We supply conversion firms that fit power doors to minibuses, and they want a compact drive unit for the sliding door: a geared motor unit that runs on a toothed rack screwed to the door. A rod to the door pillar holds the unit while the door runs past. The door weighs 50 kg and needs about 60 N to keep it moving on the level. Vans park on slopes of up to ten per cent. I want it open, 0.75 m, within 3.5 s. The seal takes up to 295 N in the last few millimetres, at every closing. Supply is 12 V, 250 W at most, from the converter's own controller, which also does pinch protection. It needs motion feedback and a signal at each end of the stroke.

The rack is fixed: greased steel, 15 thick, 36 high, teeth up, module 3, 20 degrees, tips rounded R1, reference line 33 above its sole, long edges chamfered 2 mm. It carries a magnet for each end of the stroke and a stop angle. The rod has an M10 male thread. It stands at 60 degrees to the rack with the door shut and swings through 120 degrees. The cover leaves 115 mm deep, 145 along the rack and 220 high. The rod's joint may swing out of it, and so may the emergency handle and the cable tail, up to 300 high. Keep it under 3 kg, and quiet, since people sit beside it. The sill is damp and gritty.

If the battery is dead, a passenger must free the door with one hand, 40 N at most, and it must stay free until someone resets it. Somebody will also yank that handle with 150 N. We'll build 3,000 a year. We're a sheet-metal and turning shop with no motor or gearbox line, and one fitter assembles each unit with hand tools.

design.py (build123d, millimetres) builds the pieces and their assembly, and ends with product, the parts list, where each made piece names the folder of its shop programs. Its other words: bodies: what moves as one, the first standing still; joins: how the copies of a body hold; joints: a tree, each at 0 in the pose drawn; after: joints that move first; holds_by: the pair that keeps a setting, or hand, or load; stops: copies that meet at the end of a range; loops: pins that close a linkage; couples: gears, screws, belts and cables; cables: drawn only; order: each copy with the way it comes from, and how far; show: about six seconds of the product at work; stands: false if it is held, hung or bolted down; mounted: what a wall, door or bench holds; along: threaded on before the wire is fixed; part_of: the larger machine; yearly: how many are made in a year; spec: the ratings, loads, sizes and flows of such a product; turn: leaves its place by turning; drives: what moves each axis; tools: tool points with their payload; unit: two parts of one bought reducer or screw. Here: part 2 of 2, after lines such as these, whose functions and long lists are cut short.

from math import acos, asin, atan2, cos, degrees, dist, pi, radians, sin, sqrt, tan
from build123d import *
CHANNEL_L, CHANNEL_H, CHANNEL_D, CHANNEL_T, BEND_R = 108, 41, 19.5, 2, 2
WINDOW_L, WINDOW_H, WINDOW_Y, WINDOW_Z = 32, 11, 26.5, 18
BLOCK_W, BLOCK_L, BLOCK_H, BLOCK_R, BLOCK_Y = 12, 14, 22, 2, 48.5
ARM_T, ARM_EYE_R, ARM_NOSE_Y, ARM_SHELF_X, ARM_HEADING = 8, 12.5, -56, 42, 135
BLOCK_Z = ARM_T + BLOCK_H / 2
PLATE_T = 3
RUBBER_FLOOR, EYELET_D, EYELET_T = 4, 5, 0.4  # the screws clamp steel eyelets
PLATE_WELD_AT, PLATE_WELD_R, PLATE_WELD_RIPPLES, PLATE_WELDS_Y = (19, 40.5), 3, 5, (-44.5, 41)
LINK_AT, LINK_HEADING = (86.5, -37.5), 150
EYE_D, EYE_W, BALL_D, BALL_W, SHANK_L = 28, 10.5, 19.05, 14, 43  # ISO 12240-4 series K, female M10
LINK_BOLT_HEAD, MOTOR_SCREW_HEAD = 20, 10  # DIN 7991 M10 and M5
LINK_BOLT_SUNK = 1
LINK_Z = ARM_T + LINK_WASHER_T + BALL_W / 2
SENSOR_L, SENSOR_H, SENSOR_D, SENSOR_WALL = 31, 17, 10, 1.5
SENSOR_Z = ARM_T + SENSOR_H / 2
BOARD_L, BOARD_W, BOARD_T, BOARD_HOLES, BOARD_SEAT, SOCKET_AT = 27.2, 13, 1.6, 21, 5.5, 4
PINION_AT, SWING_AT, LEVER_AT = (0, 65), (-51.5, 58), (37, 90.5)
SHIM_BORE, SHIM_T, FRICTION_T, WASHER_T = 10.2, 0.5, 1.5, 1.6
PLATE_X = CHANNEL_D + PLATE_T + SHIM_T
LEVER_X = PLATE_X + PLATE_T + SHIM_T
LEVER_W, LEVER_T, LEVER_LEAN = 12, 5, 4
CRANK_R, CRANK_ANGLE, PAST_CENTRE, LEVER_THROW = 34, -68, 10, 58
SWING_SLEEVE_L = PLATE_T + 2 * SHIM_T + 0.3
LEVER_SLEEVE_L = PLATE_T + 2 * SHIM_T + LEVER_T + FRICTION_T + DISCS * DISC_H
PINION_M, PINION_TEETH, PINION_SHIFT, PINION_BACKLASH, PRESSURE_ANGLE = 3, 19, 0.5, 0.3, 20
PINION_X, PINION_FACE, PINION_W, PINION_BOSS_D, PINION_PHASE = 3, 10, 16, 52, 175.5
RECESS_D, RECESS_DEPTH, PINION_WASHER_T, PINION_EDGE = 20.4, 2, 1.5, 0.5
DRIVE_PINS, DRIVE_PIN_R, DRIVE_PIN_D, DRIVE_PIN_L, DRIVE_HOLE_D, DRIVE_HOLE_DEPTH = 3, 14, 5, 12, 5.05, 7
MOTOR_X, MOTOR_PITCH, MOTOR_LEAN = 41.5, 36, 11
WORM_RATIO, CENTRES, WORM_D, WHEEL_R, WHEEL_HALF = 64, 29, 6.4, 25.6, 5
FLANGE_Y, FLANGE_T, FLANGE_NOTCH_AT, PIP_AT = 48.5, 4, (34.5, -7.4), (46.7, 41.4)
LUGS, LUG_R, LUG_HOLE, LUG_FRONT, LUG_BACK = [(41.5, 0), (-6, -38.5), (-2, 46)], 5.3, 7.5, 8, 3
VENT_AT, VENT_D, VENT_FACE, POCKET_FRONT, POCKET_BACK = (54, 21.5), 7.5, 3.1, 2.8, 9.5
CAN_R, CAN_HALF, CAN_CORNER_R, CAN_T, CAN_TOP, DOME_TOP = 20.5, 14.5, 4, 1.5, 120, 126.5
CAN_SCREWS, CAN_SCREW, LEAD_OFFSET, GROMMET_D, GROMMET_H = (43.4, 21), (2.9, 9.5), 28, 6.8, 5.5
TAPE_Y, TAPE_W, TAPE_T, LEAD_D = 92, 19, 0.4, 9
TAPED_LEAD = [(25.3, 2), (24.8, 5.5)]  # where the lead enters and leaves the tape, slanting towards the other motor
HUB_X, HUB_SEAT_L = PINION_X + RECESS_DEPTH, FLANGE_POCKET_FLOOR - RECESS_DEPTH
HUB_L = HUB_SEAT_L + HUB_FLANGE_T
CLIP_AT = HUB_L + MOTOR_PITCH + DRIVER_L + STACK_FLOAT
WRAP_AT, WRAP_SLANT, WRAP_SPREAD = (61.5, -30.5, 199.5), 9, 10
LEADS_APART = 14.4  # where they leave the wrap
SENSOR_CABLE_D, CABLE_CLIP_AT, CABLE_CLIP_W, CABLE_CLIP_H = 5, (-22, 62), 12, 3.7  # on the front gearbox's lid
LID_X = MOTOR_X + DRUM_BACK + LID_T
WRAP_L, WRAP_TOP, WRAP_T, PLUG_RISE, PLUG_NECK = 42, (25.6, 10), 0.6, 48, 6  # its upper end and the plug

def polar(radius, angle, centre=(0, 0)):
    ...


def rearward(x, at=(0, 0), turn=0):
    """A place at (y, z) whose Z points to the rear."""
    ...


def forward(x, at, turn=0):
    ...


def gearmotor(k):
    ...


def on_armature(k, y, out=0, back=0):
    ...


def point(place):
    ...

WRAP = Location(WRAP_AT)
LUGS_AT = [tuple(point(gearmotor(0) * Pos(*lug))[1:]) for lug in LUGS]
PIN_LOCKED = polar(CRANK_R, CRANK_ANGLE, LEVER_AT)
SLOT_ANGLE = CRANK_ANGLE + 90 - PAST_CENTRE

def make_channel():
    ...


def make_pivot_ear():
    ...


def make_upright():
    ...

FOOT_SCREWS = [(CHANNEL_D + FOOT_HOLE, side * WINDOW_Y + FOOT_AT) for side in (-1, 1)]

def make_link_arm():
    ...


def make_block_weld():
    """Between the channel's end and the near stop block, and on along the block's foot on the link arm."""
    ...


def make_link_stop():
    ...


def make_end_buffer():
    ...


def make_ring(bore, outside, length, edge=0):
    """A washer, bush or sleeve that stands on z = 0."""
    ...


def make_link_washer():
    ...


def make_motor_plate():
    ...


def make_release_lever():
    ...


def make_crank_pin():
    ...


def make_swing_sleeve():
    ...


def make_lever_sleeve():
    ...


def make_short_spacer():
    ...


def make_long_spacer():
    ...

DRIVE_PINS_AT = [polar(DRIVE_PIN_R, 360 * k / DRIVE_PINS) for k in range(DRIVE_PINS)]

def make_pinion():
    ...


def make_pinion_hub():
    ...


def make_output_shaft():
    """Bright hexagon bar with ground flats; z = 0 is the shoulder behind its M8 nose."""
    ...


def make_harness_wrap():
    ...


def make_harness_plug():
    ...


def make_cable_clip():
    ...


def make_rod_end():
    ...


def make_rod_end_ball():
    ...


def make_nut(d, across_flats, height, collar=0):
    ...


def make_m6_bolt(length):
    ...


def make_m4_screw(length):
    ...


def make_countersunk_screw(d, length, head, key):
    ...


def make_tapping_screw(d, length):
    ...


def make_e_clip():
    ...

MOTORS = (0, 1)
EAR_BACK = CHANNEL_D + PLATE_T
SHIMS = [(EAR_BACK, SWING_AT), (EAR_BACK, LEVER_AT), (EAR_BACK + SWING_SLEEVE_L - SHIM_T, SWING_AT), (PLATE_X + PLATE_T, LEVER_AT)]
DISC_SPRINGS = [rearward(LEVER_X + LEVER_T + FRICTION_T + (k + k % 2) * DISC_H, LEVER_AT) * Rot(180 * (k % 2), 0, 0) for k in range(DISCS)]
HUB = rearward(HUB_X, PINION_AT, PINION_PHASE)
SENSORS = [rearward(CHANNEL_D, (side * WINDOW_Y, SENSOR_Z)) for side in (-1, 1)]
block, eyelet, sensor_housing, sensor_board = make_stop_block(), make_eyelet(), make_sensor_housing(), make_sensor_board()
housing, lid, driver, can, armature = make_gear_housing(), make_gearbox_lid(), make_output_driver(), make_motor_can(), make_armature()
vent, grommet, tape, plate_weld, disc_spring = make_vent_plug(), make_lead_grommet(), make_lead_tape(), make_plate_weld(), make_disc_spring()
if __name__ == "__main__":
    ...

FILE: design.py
    short_spacer, long_spacer, shim, wide_washer = make_short_spacer(), make_long_spacer(), make_ring(SHIM_BORE, 18, SHIM_T), make_ring(6.4, 18, WASHER_T)
    m4_washer, m5_washer, m5_nut, m6_nut = make_ring(4.3, 9, 0.8), make_ring(5.3, 10, 1), make_nut(5, 8, 4.7), make_nut(6, 10, 5.2, 1.8)
    stop_screw, sensor_screw, board_screw, can_screw = make_m4_screw(12), make_m4_screw(8), make_tapping_screw(2.2, 6.5), make_tapping_screw(*CAN_SCREW)
    motor_screw, drive_pin = make_countersunk_screw(5, 65, MOTOR_SCREW_HEAD, 3), make_ring(0, DRIVE_PIN_D, DRIVE_PIN_L, 0.5)
    near_block = Location((CHANNEL_D + BLOCK_L / 2, -BLOCK_Y, BLOCK_Z))
    far_block = Location((CHANNEL_D + BLOCK_W / 2, BLOCK_Y + (BLOCK_L - BLOCK_W) / 2, BLOCK_Z), (0, 0, 90))
    block_face = rearward(BLOCK_L / 2)
    assembly = Compound(children=[
        Location() * make_channel(),  # Channel-1
        Location() * make_link_arm(),  # Link arm-1
        rearward(CHANNEL_D) * make_pivot_ear(),  # Pivot ear-1
        rearward(CHANNEL_D) * make_upright(),  # Upright-1
        *[place * block for place in (near_block, far_block)],  # Stop block
        Location() * make_block_weld(),  # Block weld-1
        *[Pos(0, y, 0) * plate_weld for y in PLATE_WELDS_Y],  # Plate weld
        near_block * block_face * make_link_stop(),  # Link stop-1
        far_block * block_face * make_end_buffer(),  # End buffer-1
        *[place * block_face * Pos(0, 0, RUBBER_FLOOR) * eyelet for place in (near_block, far_block)],  # Stop eyelet
        *[place * block_face * Pos(0, 0, RUBBER_FLOOR + EYELET_T) * stop_screw for place in (near_block, far_block)],  # Stop screw
        *[place * sensor_housing for place in SENSORS],  # Sensor housing
        *[place * Location((0, 0, BOARD_SEAT + BOARD_T), (180, 0, 0)) * sensor_board for place in SENSORS],  # Sensor board
        *[place * Pos(side * BOARD_HOLES / 2, 0, BOARD_SEAT + BOARD_T) * board_screw for place in SENSORS for side in (-1, 1)],  # Board screw
        *[Pos(*at, ARM_T + SENSOR_WALL) * m4_washer for at in FOOT_SCREWS],  # Sensor washer
        *[Pos(*at, ARM_T + SENSOR_WALL + 0.8) * sensor_screw for at in FOOT_SCREWS],  # Sensor screw
        Location((*LINK_AT, LINK_BOLT_SUNK), (180, 0, 0)) * make_countersunk_screw(10, 30, LINK_BOLT_HEAD, 6),  # Link bolt-1
        Pos(*LINK_AT, ARM_T) * make_link_washer(),  # Link washer-1
        Pos(*LINK_AT, LINK_Z) * make_rod_end_ball(),  # Rod end ball-1
        Location((*LINK_AT, LINK_Z), (0, 0, LINK_HEADING)) * make_rod_end(),  # Rod end-1
        Location((*LINK_AT, LINK_Z + BALL_W / 2), (0, 0, 35)) * make_nut(10, 16, 5),  # Link nut-1
        rearward(PLATE_X) * make_motor_plate(),  # Motor plate-1
        rearward(LEVER_X, LEVER_AT) * make_release_lever(),  # Release lever-1
        forward(LEVER_X + LEVER_T, PIN_LOCKED) * make_crank_pin(),  # Crank pin-1
        rearward(EAR_BACK, SWING_AT) * make_swing_sleeve(),  # Swing sleeve-1
        rearward(EAR_BACK, LEVER_AT) * make_lever_sleeve(),  # Lever sleeve-1
        *[rearward(x, at) * shim for x, at in SHIMS],  # Shim
        rearward(LEVER_X + LEVER_T, LEVER_AT) * make_ring(10.2, 20, FRICTION_T),  # Friction washer-1
        *[place * disc_spring for place in DISC_SPRINGS],  # Disc spring
        *[rearward(EAR_BACK + length, at) * wide_washer for length, at in ((SWING_SLEEVE_L, SWING_AT), (LEVER_SLEEVE_L, LEVER_AT))],  # Pivot washer
        rearward(EAR_BACK + SWING_SLEEVE_L + WASHER_T, SWING_AT) * make_m6_bolt(25),  # Swing bolt-1
        rearward(EAR_BACK + LEVER_SLEEVE_L + WASHER_T, LEVER_AT) * make_m6_bolt(30),  # Lever bolt-1
        *[forward(CHANNEL_D, at) * m6_nut for at in (SWING_AT, LEVER_AT)],  # Pivot nut
        *[forward(PLATE_X, at) * motor_screw for at in LUGS_AT],  # Motor screw
        *[rearward(PLATE_X + PLATE_T, at) * short_spacer for at in LUGS_AT],  # Short spacer
        *[rearward(MOTOR_X + LUG_BACK, at) * long_spacer for at in LUGS_AT],  # Long spacer
        *[rearward(MOTOR_X + MOTOR_PITCH + LUG_BACK, at) * m5_washer for at in LUGS_AT],  # Motor washer
        *[rearward(MOTOR_X + MOTOR_PITCH + LUG_BACK + 1, at) * m5_nut for at in LUGS_AT],  # Motor nut
        *[gearmotor(k) * housing for k in MOTORS],  # Gear housing
        *[gearmotor(k) * lid for k in MOTORS],  # Gearbox lid
        *[gearmotor(k) * Pos(*VENT_AT, VENT_FACE) * vent for k in MOTORS],  # Vent plug
        *[forward(MOTOR_X + k * MOTOR_PITCH, PINION_AT, PINION_PHASE) * driver for k in MOTORS],  # Output driver
        *[on_armature(k, 0) * armature for k in MOTORS],  # Armature
        *[on_armature(k, 0) * can for k in MOTORS],  # Motor can
        *[on_armature(k, FLANGE_Y + CAN_T) * at * can_screw for k in MOTORS for at in GridLocations(*CAN_SCREWS, 2, 2)],  # Can screw
        *[on_armature(k, FLANGE_Y, LEAD_OFFSET) * grommet for k in MOTORS],  # Lead grommet
        *[on_armature(k, TAPE_Y + TAPE_W / 2) * Rot(180 * k, 0, 0) * tape for k in MOTORS],  # Lead tape
        rearward(LID_X, CABLE_CLIP_AT) * make_cable_clip(),  # Cable clip-1
        WRAP * make_harness_wrap(),  # Harness wrap-1
        WRAP * Pos(0, 0, PLUG_RISE) * make_harness_plug(),  # Harness plug-1
        rearward(PINION_X, PINION_AT, PINION_PHASE) * make_pinion(),  # Pinion-1
        HUB * make_pinion_hub(),  # Pinion hub-1
        *[HUB * Pos(*at, HUB_L - DRIVE_PIN_L) * drive_pin for at in DRIVE_PINS_AT],  # Drive pin
        HUB * make_output_shaft(),  # Output shaft-1
        rearward(HUB_X - PINION_WASHER_T, PINION_AT) * make_ring(8.4, 20, PINION_WASHER_T),  # Pinion washer-1
        forward(HUB_X - PINION_WASHER_T, PINION_AT) * make_nut(8, 13, 4),  # Pinion nut-1
        rearward(HUB_X + CLIP_AT + 0.05, PINION_AT) * make_e_clip(),  # Shaft clip-1
    ])

# ================================================================ product
REAR, FRONT, UP, DOWN = [1, 0, 0], [-1, 0, 0], [0, 0, 1], [0, 0, -1]
ARMATURE_WAY = Vector(0, *polar(1, 90 - MOTOR_LEAN))
GEARMOTOR = ("window-lift motor 12 V with worm gearbox 64:1, hollow output hexagon 10, 95 rpm, 6 N m at 14 A for short runs, "
             "13 N m at stall, with thermal cut-out, two Hall sensors and flying lead")
FILLER = "MIG filler wire ISO 14341 G3Si1, as laid"
STEEL, LEVER_STEEL, TURNING_STEEL, ZINC = "mild steel S235", "structural steel S355", "free-cutting steel 11SMnPb30", "zinc steel"


def made(name, material, finish, **more):
    return {name: {"folder": name.lower().replace(" ", "_"), "material": material, "finish": finish, **more}}


def bought(name, article, material=None, finish=None, **more):
    return {name: {"bought": article, **({"material": material} if material else {}), **({"finish": finish} if finish else {}), **more}}


def thread(male, d, pitch, start, end):
    return {"male": male, "d": d, "pitch": pitch, "from": list(start), "to": list(end)}


def copies(name, *numbers):
    return [f"{name}-{n}" for n in numbers or (1, 2)]


def put(names, way=None, travel=40, **more):
    return {"put": [names] if isinstance(names, str) else names, **({"from": list(way), "travel": travel} if way else {}), **more}


def gearmotor_case(n):
    return [*[f"{name}-{n}" for name in ("Gear housing", "Gearbox lid", "Vent plug", "Motor can", "Lead grommet")], *copies("Can screw", *range(4 * n - 3, 4 * n + 1))]


def put_gearmotor(n, travel):
    return put([*gearmotor_case(n), f"Armature-{n}", f"Output driver-{n}"], REAR, travel)


def motor_lead(k):
    """It slants through the tape and runs on one arc into the wrap; no bend is under three diameters."""
    side = 2 * k - 1
    low, high = [on_armature(k, y, out, -side * back).position for y, (out, back) in zip((TAPE_Y, TAPE_Y + TAPE_W), TAPED_LEAD)]
    mouth = (WRAP * Rot(0, -WRAP_SLANT, 0) * Pos(side * WRAP_SPREAD, 0)).position
    taped, chord = (high - low).normalized(), (mouth - high).normalized()
    return {"d": LEAD_D, "finish": "#a3a298 plastic", "through": [
        ["carrier", point(on_armature(k, FLANGE_Y + GROMMET_H, LEAD_OFFSET)), list(ARMATURE_WAY)],
        ["carrier", list(low), list(taped)], ["carrier", list(high), list(taped)],
        ["carrier", list(mouth), list(chord * 2 * chord.dot(taped) - taped)],
        *[["carrier", point(WRAP * Pos(side * LEADS_APART / 2, 0, rise)), UP] for rise in (WRAP_L, PLUG_RISE)]]}


BETWEEN_MOTORS = MOTOR_X + MOTOR_PITCH / 2
IN_CLIP = [LID_X + CABLE_CLIP_H, *CABLE_CLIP_AT]
FORK = [*IN_CLIP[:2], 52]
SOCKET_X = CHANNEL_D + BOARD_SEAT + BOARD_T


def sensor_branch(side, route):
    """From the fork, over the rod end's sweep, to a board's socket, in bends of three diameters; route: (place, heading)"""
    return {"d": 3, "finish": "black rubber", "through": [
        ["carrier", FORK, DOWN], *[["frame", list(at), list(Vector(way).normalized())] for at, way in route],
        ["frame", [SOCKET_X, side * WINDOW_Y + SOCKET_AT, SENSOR_Z], FRONT]]}


product = {
    "name": "Twin-motor rack drive for a sliding van door",
    "yearly": 3000,
    "part_of": "van's power sliding door",
    "stands": False, "mounted": ["Channel-1"],  # in use it hangs on the door's rack, under a cover that is a separate article
    "pieces": {
        **made("Channel", STEEL, ZINC),
        **made("Link arm", STEEL, ZINC),
        **made("Pivot ear", STEEL, ZINC),
        **made("Upright", LEVER_STEEL, ZINC),
        **made("Stop block", STEEL, ZINC),
        **made("Link stop", "rubber EPDM", "#80858c rubber"),
        **made("End buffer", "rubber EPDM", "black rubber"),
        **made("Sensor housing", "PA6", "#333d45 plastic"),
        **made("Sensor board", "FR4", "green plastic"),
        **made("Link washer", STEEL, ZINC),
        **made("Motor plate", STEEL, ZINC),
        **made("Release lever", LEVER_STEEL, ZINC),  # a tug of 150 N at the eye gives 200 MPa
        **made("Crank pin", STEEL, ZINC),
        **made("Swing sleeve", TURNING_STEEL, ZINC),
        **made("Lever sleeve", TURNING_STEEL, ZINC),
        **made("Short spacer", STEEL, ZINC),
        **made("Long spacer", STEEL, ZINC),
        **made("Pinion", "PA6-GF30", "#d6c850 plastic"),
        **made("Pinion hub", TURNING_STEEL, ZINC),
        **made("Output shaft", "steel C45", ZINC),
        **bought("Gear housing", GEARMOTOR, "PA6-GF30", "black plastic", grams=80),  # with brush card and bearings
        **bought("Gearbox lid", GEARMOTOR, "galvanised steel DX51D", ZINC, grams=27),
        **bought("Output driver", GEARMOTOR, "sintered steel", "steel", grams=108),  # with wheel and damper
        **bought("Motor can", GEARMOTOR, "steel DC01", ZINC, grams=187),
        **bought("Armature", GEARMOTOR, "alloy steel 42CrMo4", "copper", grams=200),
        **bought("Can screw", GEARMOTOR, "cold-heading steel C10C", ZINC, grams=0.7),
        **bought("Vent plug", GEARMOTOR, "acetal (POM)", "white plastic", grams=0.05),
        **bought("Lead grommet", GEARMOTOR, "rubber NBR", "#7a2326 rubber", grams=0.5),
        **bought("Block weld", FILLER, STEEL, ZINC, grams=1.5),
        **bought("Plate weld", FILLER, STEEL, ZINC, grams=0.8),
        **bought("Lead tape", "PVC insulating tape 19 mm", "PVC", "#202024 plastic", grams=1.5, flexible=True),
        **bought("Cable clip", "self-adhesive cable clip for 5 mm, base 12 x 12", "PA6", "black plastic", grams=0.4),
        **bought("Harness wrap", "cloth harness tape", "fabric", "black fabric", grams=3, flexible=True),
        **bought("Harness plug", "16-way keyed vehicle plug, 4 x 20 A and 12 signal contacts", "PA6", "black plastic", grams=20),
        **bought("Rod end", "rod end ISO 12240-4 K, female M10", "steel C45", ZINC, grams=60),
        **bought("Rod end ball", "rod end ISO 12240-4 K, female M10", "bearing steel 100Cr6", "chrome", grams=16),
        **bought("Link bolt", "countersunk socket screw DIN 7991 M10x30", "bolt steel 23MnB4", ZINC, grams=21, threads=[thread(True, 10, 1.5, (0, 0, -5), (0, 0, -30))]),
        **bought("Motor screw", "countersunk socket screw DIN 7991 M5x65", "bolt steel 23MnB4", ZINC, grams=10, threads=[thread(True, 5, 0.8, (0, 0, -43), (0, 0, -65))]),
        **bought("Link nut", "ISO4035 M10"),
        **bought("Stop eyelet", "flanged steel eyelet DIN 7340 A 5 x 0.4 x 4", "steel DC01", ZINC, grams=0.3),
        **bought("Stop screw", "ISO4762 M4x12"),
        **bought("Sensor screw", "ISO4762 M4x8"),
        **bought("Sensor washer", "ISO7089 M4"),
        **bought("Board screw", "TAPPING 2.2x6.5"),
        **bought("Shim", "acetal shim washer 10.2 x 18 x 0.5", "acetal (POM)", "black plastic", grams=0.1),
        **bought("Friction washer", "phenolic friction washer 10.2 x 20 x 1.5", "phenolic laminate", "#6b4a2b plastic", grams=0.5),
        **bought("Disc spring", "disc spring washer DIN 2093 C 20 x 10.2 x 0.5, free height 1.15, 225 N at 0.8", "spring steel", "blackened steel", grams=0.9),
        **bought("Pivot washer", "wide washer ISO 7093 6.4 x 18 x 1.6", STEEL, ZINC, grams=2.8),
        **bought("Swing bolt", "ISO4017 M6x25"),
        **bought("Lever bolt", "ISO4017 M6x30"),
        **bought("Pivot nut", "ISO7040 M6"),
        **bought("Motor washer", "ISO7089 M5", finish="blackened steel"),
        **bought("Motor nut", "ISO4032 M5", finish="blackened steel"),
        **bought("Drive pin", "ISO2338 5x12"),
        **bought("Pinion washer", "wide washer 8.4 x 20 x 1.5", STEEL, ZINC, grams=3),
        **bought("Pinion nut", "ISO4035 M8"),
        **bought("Shaft clip", "DIN6799 8"),
    },
    "bodies": {
        "frame": ["Channel-1"],
        "carrier": ["Motor plate-1", "Cable clip-1", "Harness plug-1", "Harness wrap-1", *copies("Lead tape"), *gearmotor_case(1), *gearmotor_case(2),
                    *[c for name in ("Motor screw", "Short spacer", "Long spacer", "Motor washer", "Motor nut") for c in copies(name, 1, 2, 3)]],
        "output": ["Pinion-1", "Pinion hub-1", "Output shaft-1", "Pinion washer-1", "Pinion nut-1", "Shaft clip-1", *copies("Drive pin", 1, 2, 3),
                   *copies("Output driver")],
        "front rotor": ["Armature-1"],
        "rear rotor": ["Armature-2"],
        "lever": ["Release lever-1", "Crank pin-1"],
        "link eye": ["Rod end-1"],
    },
    "joins": [
        # MIG fillet welds, before plating; the beads behind the channel are left off
        *[[name, "Channel-1", "weld"] for name in ("Link arm-1", "Pivot ear-1", "Upright-1", *copies("Stop block"), *copies("Plate weld"))],
        ["Block weld-1", "Stop block-1", "weld"],
        # The stop blocks are the gussets between arm and channel. The near one is welded to the arm along its outer side and its back,
        # which is ground flush for the link stop; the far one along its back.
        *[[name, "Link arm-1", "weld"] for name in copies("Stop block")],
        ["Crank pin-1", "Release lever-1", "weld"],  # from the back, ground flush
        ["Pinion hub-1", "Pinion-1", "press"], *[[name, "Pinion hub-1", "press"] for name in copies("Drive pin", 1, 2, 3)],
        # self-adhesive
        ["Cable clip-1", "Gearbox lid-1", "glue"], *[[f"Lead tape-{n}", f"Motor can-{n}", "glue"] for n in (1, 2)],
        # medium-strength threadlocker, which a spanner undoes
        ["Pinion nut-1", "Output shaft-1", "glue"], ["Link nut-1", "Link bolt-1", "glue"],
        *[[f"Motor nut-{n}", f"Motor screw-{n}", "glue"] for n in (1, 2, 3)],
        *[[f"Stop screw-{n}", f"Stop block-{n}", "glue"] for n in (1, 2)], *[[name, "Link arm-1", "glue"] for name in copies("Sensor screw")],
    ],
    "joints": [
        {"name": "release", "type": "hinge", "on": "frame", "moves": "lever", "at": [LEVER_X + LEVER_T / 2, *LEVER_AT], "axis": REAR,
         "range": [-LEVER_THROW, 0], "holds_by": ["Friction washer-1", "Release lever-1"]},
        {"name": "swing", "type": "hinge", "on": "frame", "moves": "carrier", "at": [PLATE_X + PLATE_T / 2, *SWING_AT], "axis": REAR},
        {"name": "pinion", "type": "hinge", "on": "carrier", "moves": "output", "at": [MOTOR_X, *PINION_AT], "axis": REAR},
        *[{"name": name, "type": "hinge", "on": "carrier", "moves": name, "at": point(on_armature(k, 0)), "axis": list(ARMATURE_WAY)}
          for k, name in enumerate(("front rotor", "rear rotor"))],
        # The bare eye is parked inward. With the pillar's rod in it, it works from 60, where the rod meets the link stop, to 180.
        # The wide washer under it leaves 7 of the rod end's 13 degrees of tilt.
        {"name": "link", "type": "ball", "on": "frame", "moves": "link eye", "at": [*LINK_AT, LINK_Z], "axis": UP,
         "range": {"tilt": [-7, 7], "lean": [-7, 7], "turn": [0, 180]}, "after": {"link.turn": 120}, "holds_by": "load"},
    ],
    "loops": [{"between": ["carrier", "lever"], "type": "slot", "at": [PLATE_X + PLATE_T / 2, *PIN_LOCKED], "axis": REAR, "along": [0, *polar(1, SLOT_ANGLE)]}],
    "stops": [{"joint": "release", "at": 0, "between": ["Crank pin-1", "Motor plate-1"]},
              {"joint": "release", "at": -LEVER_THROW, "between": ["Lever sleeve-1", "Motor plate-1"]}],
    "couples": [{"follows": name, "drive": "pinion", "ratio": WORM_RATIO, "between": [f"Armature-{n}", f"Output driver-{n}"], "unit": True}
                for n, name in ((1, "front rotor"), (2, "rear rotor"))],
    # 95 rpm unloaded; against a running door's 60 N, 86 rpm or 0.26 m/s, and 0.75 m in 2.9 s.
    # Both motors drive this one joint, and the ratings are their sum; only the front one is named
    "drives": [{"joint": "pinion", "by": ["Motor can-1", "Armature-1"], "rated": 12, "peak": 14, "speed": 570}],
    "tools": [{"on": "Pinion-1", "at": [PINION_X + PINION_FACE / 2, *polar(PINION_M * PINION_TEETH / 2, -90, PINION_AT)], "payload_kg": 30}],  # the door's greatest pull, 295 N along y, given as a weight
    # Supply: 12 V from the van's battery through a 30 A fuse and the door controller in the side wall, which has the stop button
    # and cuts both bridges with it. Everything reaches it through the harness plug.
    #   motor rail, 12 V reversing: one PWM bridge and one shunt a motor; 2 x 1.5 mm2 in the motor's own grey lead. At 0.51 N m/A, 0.43 ohm and
    #     2.5 A unloaded a motor takes 4.9 A running, 14.3 A rated and 16.2 A at the limit; the bridges hold the battery's share to 21 A, 250 W
    #   sensor rail, 12 V, 50 mA: two Hall sensors in each motor count the armature's turns; 4 x 0.25 mm2 in the grey lead
    #   limit switches "open" and "shut": on the sensor rail; the black cable forks to socket J1 of each sensor board,
    #     whose Hall switch faces the rack's magnet at 6.5 mm; the PHR-3 plugs are drawn as the cables' ends
    #   harness plug, one core a contact: 1-2 front motor, 3-4 rear motor; 5-8 front and 9-12 rear Hall sensors (12 V, ground, A, B);
    #     13-16 black cable (12 V, ground, "open", "shut")
    # Pinch protection: the controller learns the stroke's current against the Hall count, and closes the last 150 mm at 0.1 m/s. While the door
    # closes, 3.9 A a motor above the learned current (100 N on a person), a sudden drop in speed or the door's safety edge reverses it.
    # That limit is lifted only for the last 4 mm into the seal, past the switch "shut".
    # There is no brake: the bridges short the motors, which stops the door through the worms.
    "cables": [
        motor_lead(0), motor_lead(1),
        {"d": SENSOR_CABLE_D, "finish": "black rubber", "through": [
            ["carrier", point(WRAP * Pos(0, 0, PLUG_RISE)), DOWN], ["carrier", point(WRAP * Pos(1, 0)), DOWN],
            ["carrier", [BETWEEN_MOTORS, -29.5, 155], DOWN], ["carrier", [BETWEEN_MOTORS + 1, -24, 92], DOWN], ["carrier", IN_CLIP, DOWN], ["carrier", FORK, DOWN]]},
        # The short branch hangs in a bow, which the release takes up.
        sensor_branch(-1, [((61, -28, 39), (-3, -8, -7)), ((52, -35, 33), (-7, -1, -2)), ((40, -30, 24), (-2, 5, -6))]),
        sensor_branch(1, [((51, -16, 30), (-3, 2, -1)), ((42, -8, 20), (-1, 3, -3)), ((44, 8, 15), (1, 4, 0)), ((41, 26, SENSOR_Z), (-1, 1, 0))]),
    ],
    "order": [
        put("Channel-1"), put("Link arm-1", REAR), put(copies("Stop block"), REAR), put(["Pivot ear-1", "Upright-1"], REAR),
        put("Block weld-1", [0, -1, 0]), put(copies("Plate weld"), UP, 130),
        *[put(name, REAR) for name in ("Link stop-1", "Stop eyelet-1", "Stop screw-1")],
        *[put(name, [0, 1, 0]) for name in ("End buffer-1", "Stop eyelet-2", "Stop screw-2")],
        *[step for n in (1, 2) for step in (
            {"group": f"sensor {n}", "steps": [put(f"Sensor housing-{n}"), put(f"Sensor board-{n}", REAR, 20), put(copies("Board screw", 2 * n - 1, 2 * n), REAR, 25)]},
            put(f"@sensor {n}", path=[[5, 0, 0], [0, 0, 160]]))],
        put(copies("Sensor washer"), UP), put(copies("Sensor screw"), UP),
        put("Link bolt-1", DOWN), put("Link washer-1", UP), put(["Rod end ball-1", "Rod end-1"], UP), put("Link nut-1", UP),
        {"group": "hub", "steps": [put("Pinion hub-1"), put(copies("Drive pin", 1, 2, 3), REAR, 20)]},
        {"group": "pinion", "steps": [put("Pinion-1"), put("@hub", REAR, 20), put("Output shaft-1", REAR, 30), put("Pinion washer-1", FRONT), put("Pinion nut-1", FRONT)]},
        # The shaft is turned until it finds the front motor's hexagon; the rear motor rests on the shaft's round tail and is jogged until it slips on.
        {"group": "motor pack", "steps": [
            put("Motor plate-1"), put(copies("Motor screw", 1, 2, 3), FRONT, 70), put(copies("Short spacer", 1, 2, 3), REAR, 70),
            put_gearmotor(1, 75), put("Cable clip-1", REAR),
            put("@pinion", FRONT, 105), put(copies("Long spacer", 1, 2, 3), REAR, 50), put_gearmotor(2, 50), put("Shaft clip-1", [0, -1, 0], 80),
            put(copies("Motor washer", 1, 2, 3), REAR), put(copies("Motor nut", 1, 2, 3), REAR)]},
        # The frame lies on its face, with a shim round each pivot hole. The pack passes over them and is set down; the sleeves then go
        # through plate and shims from the rear, and their lead-ins centre both. Both pivot nuts are tightened last, with the lever locked
        # and the sleeves pushed towards the channel, so that the pinion sits without play in a master rack whose teeth are thicker by the backlash.
        put(copies("Shim"), REAR), put("@motor pack", path=[[2, 0, 0], [0, 0, 160]]), put(["Swing sleeve-1", "Lever sleeve-1"], REAR, 80),
        *[put(name, path=[[5, 0, 0], [0, -30, 0]]) for name in ("Shim-3", "Pivot washer-1")], put("Swing bolt-1", REAR, 100), put("Pivot nut-1", FRONT),
        put("Shim-4", REAR, 80),
        {"group": "lever", "steps": [put("Release lever-1"), put("Crank pin-1", FRONT, 15)]},
        put("@lever", path=[[10, 0, 0], [0, 50, 0]]), put("Friction washer-1", REAR, 80), *[put(name, REAR, 80) for name in copies("Disc spring", 1, 2, 3)],
        put("Pivot washer-2", REAR, 80), put("Lever bolt-1", REAR, 100), put("Pivot nut-2", FRONT),
        put(copies("Lead tape"), in_place="wound"), put("Harness plug-1", UP),
        put("Harness wrap-1", in_place="wound"),
    ],
    "show": [
        {"move": {"pinion": 540, "link.turn": 150}, "seconds": 2},
        {"move": {"pinion": 0, "link.turn": 0}, "seconds": 2},
        {"move": {"release": -LEVER_THROW}, "seconds": 1},
        {"move": {"release": 0}, "seconds": 1},
    ],
    "spec": {
        "grams": 2200,
        "volts": 12, "watts": 250,
        "loads": [{"joint": "pinion", "newton_metres": 14}, {"on": "Link bolt-1", "newtons": 490, "way": [0, -1, 0], "at": [*LINK_AT, LINK_Z]}],
    },
}
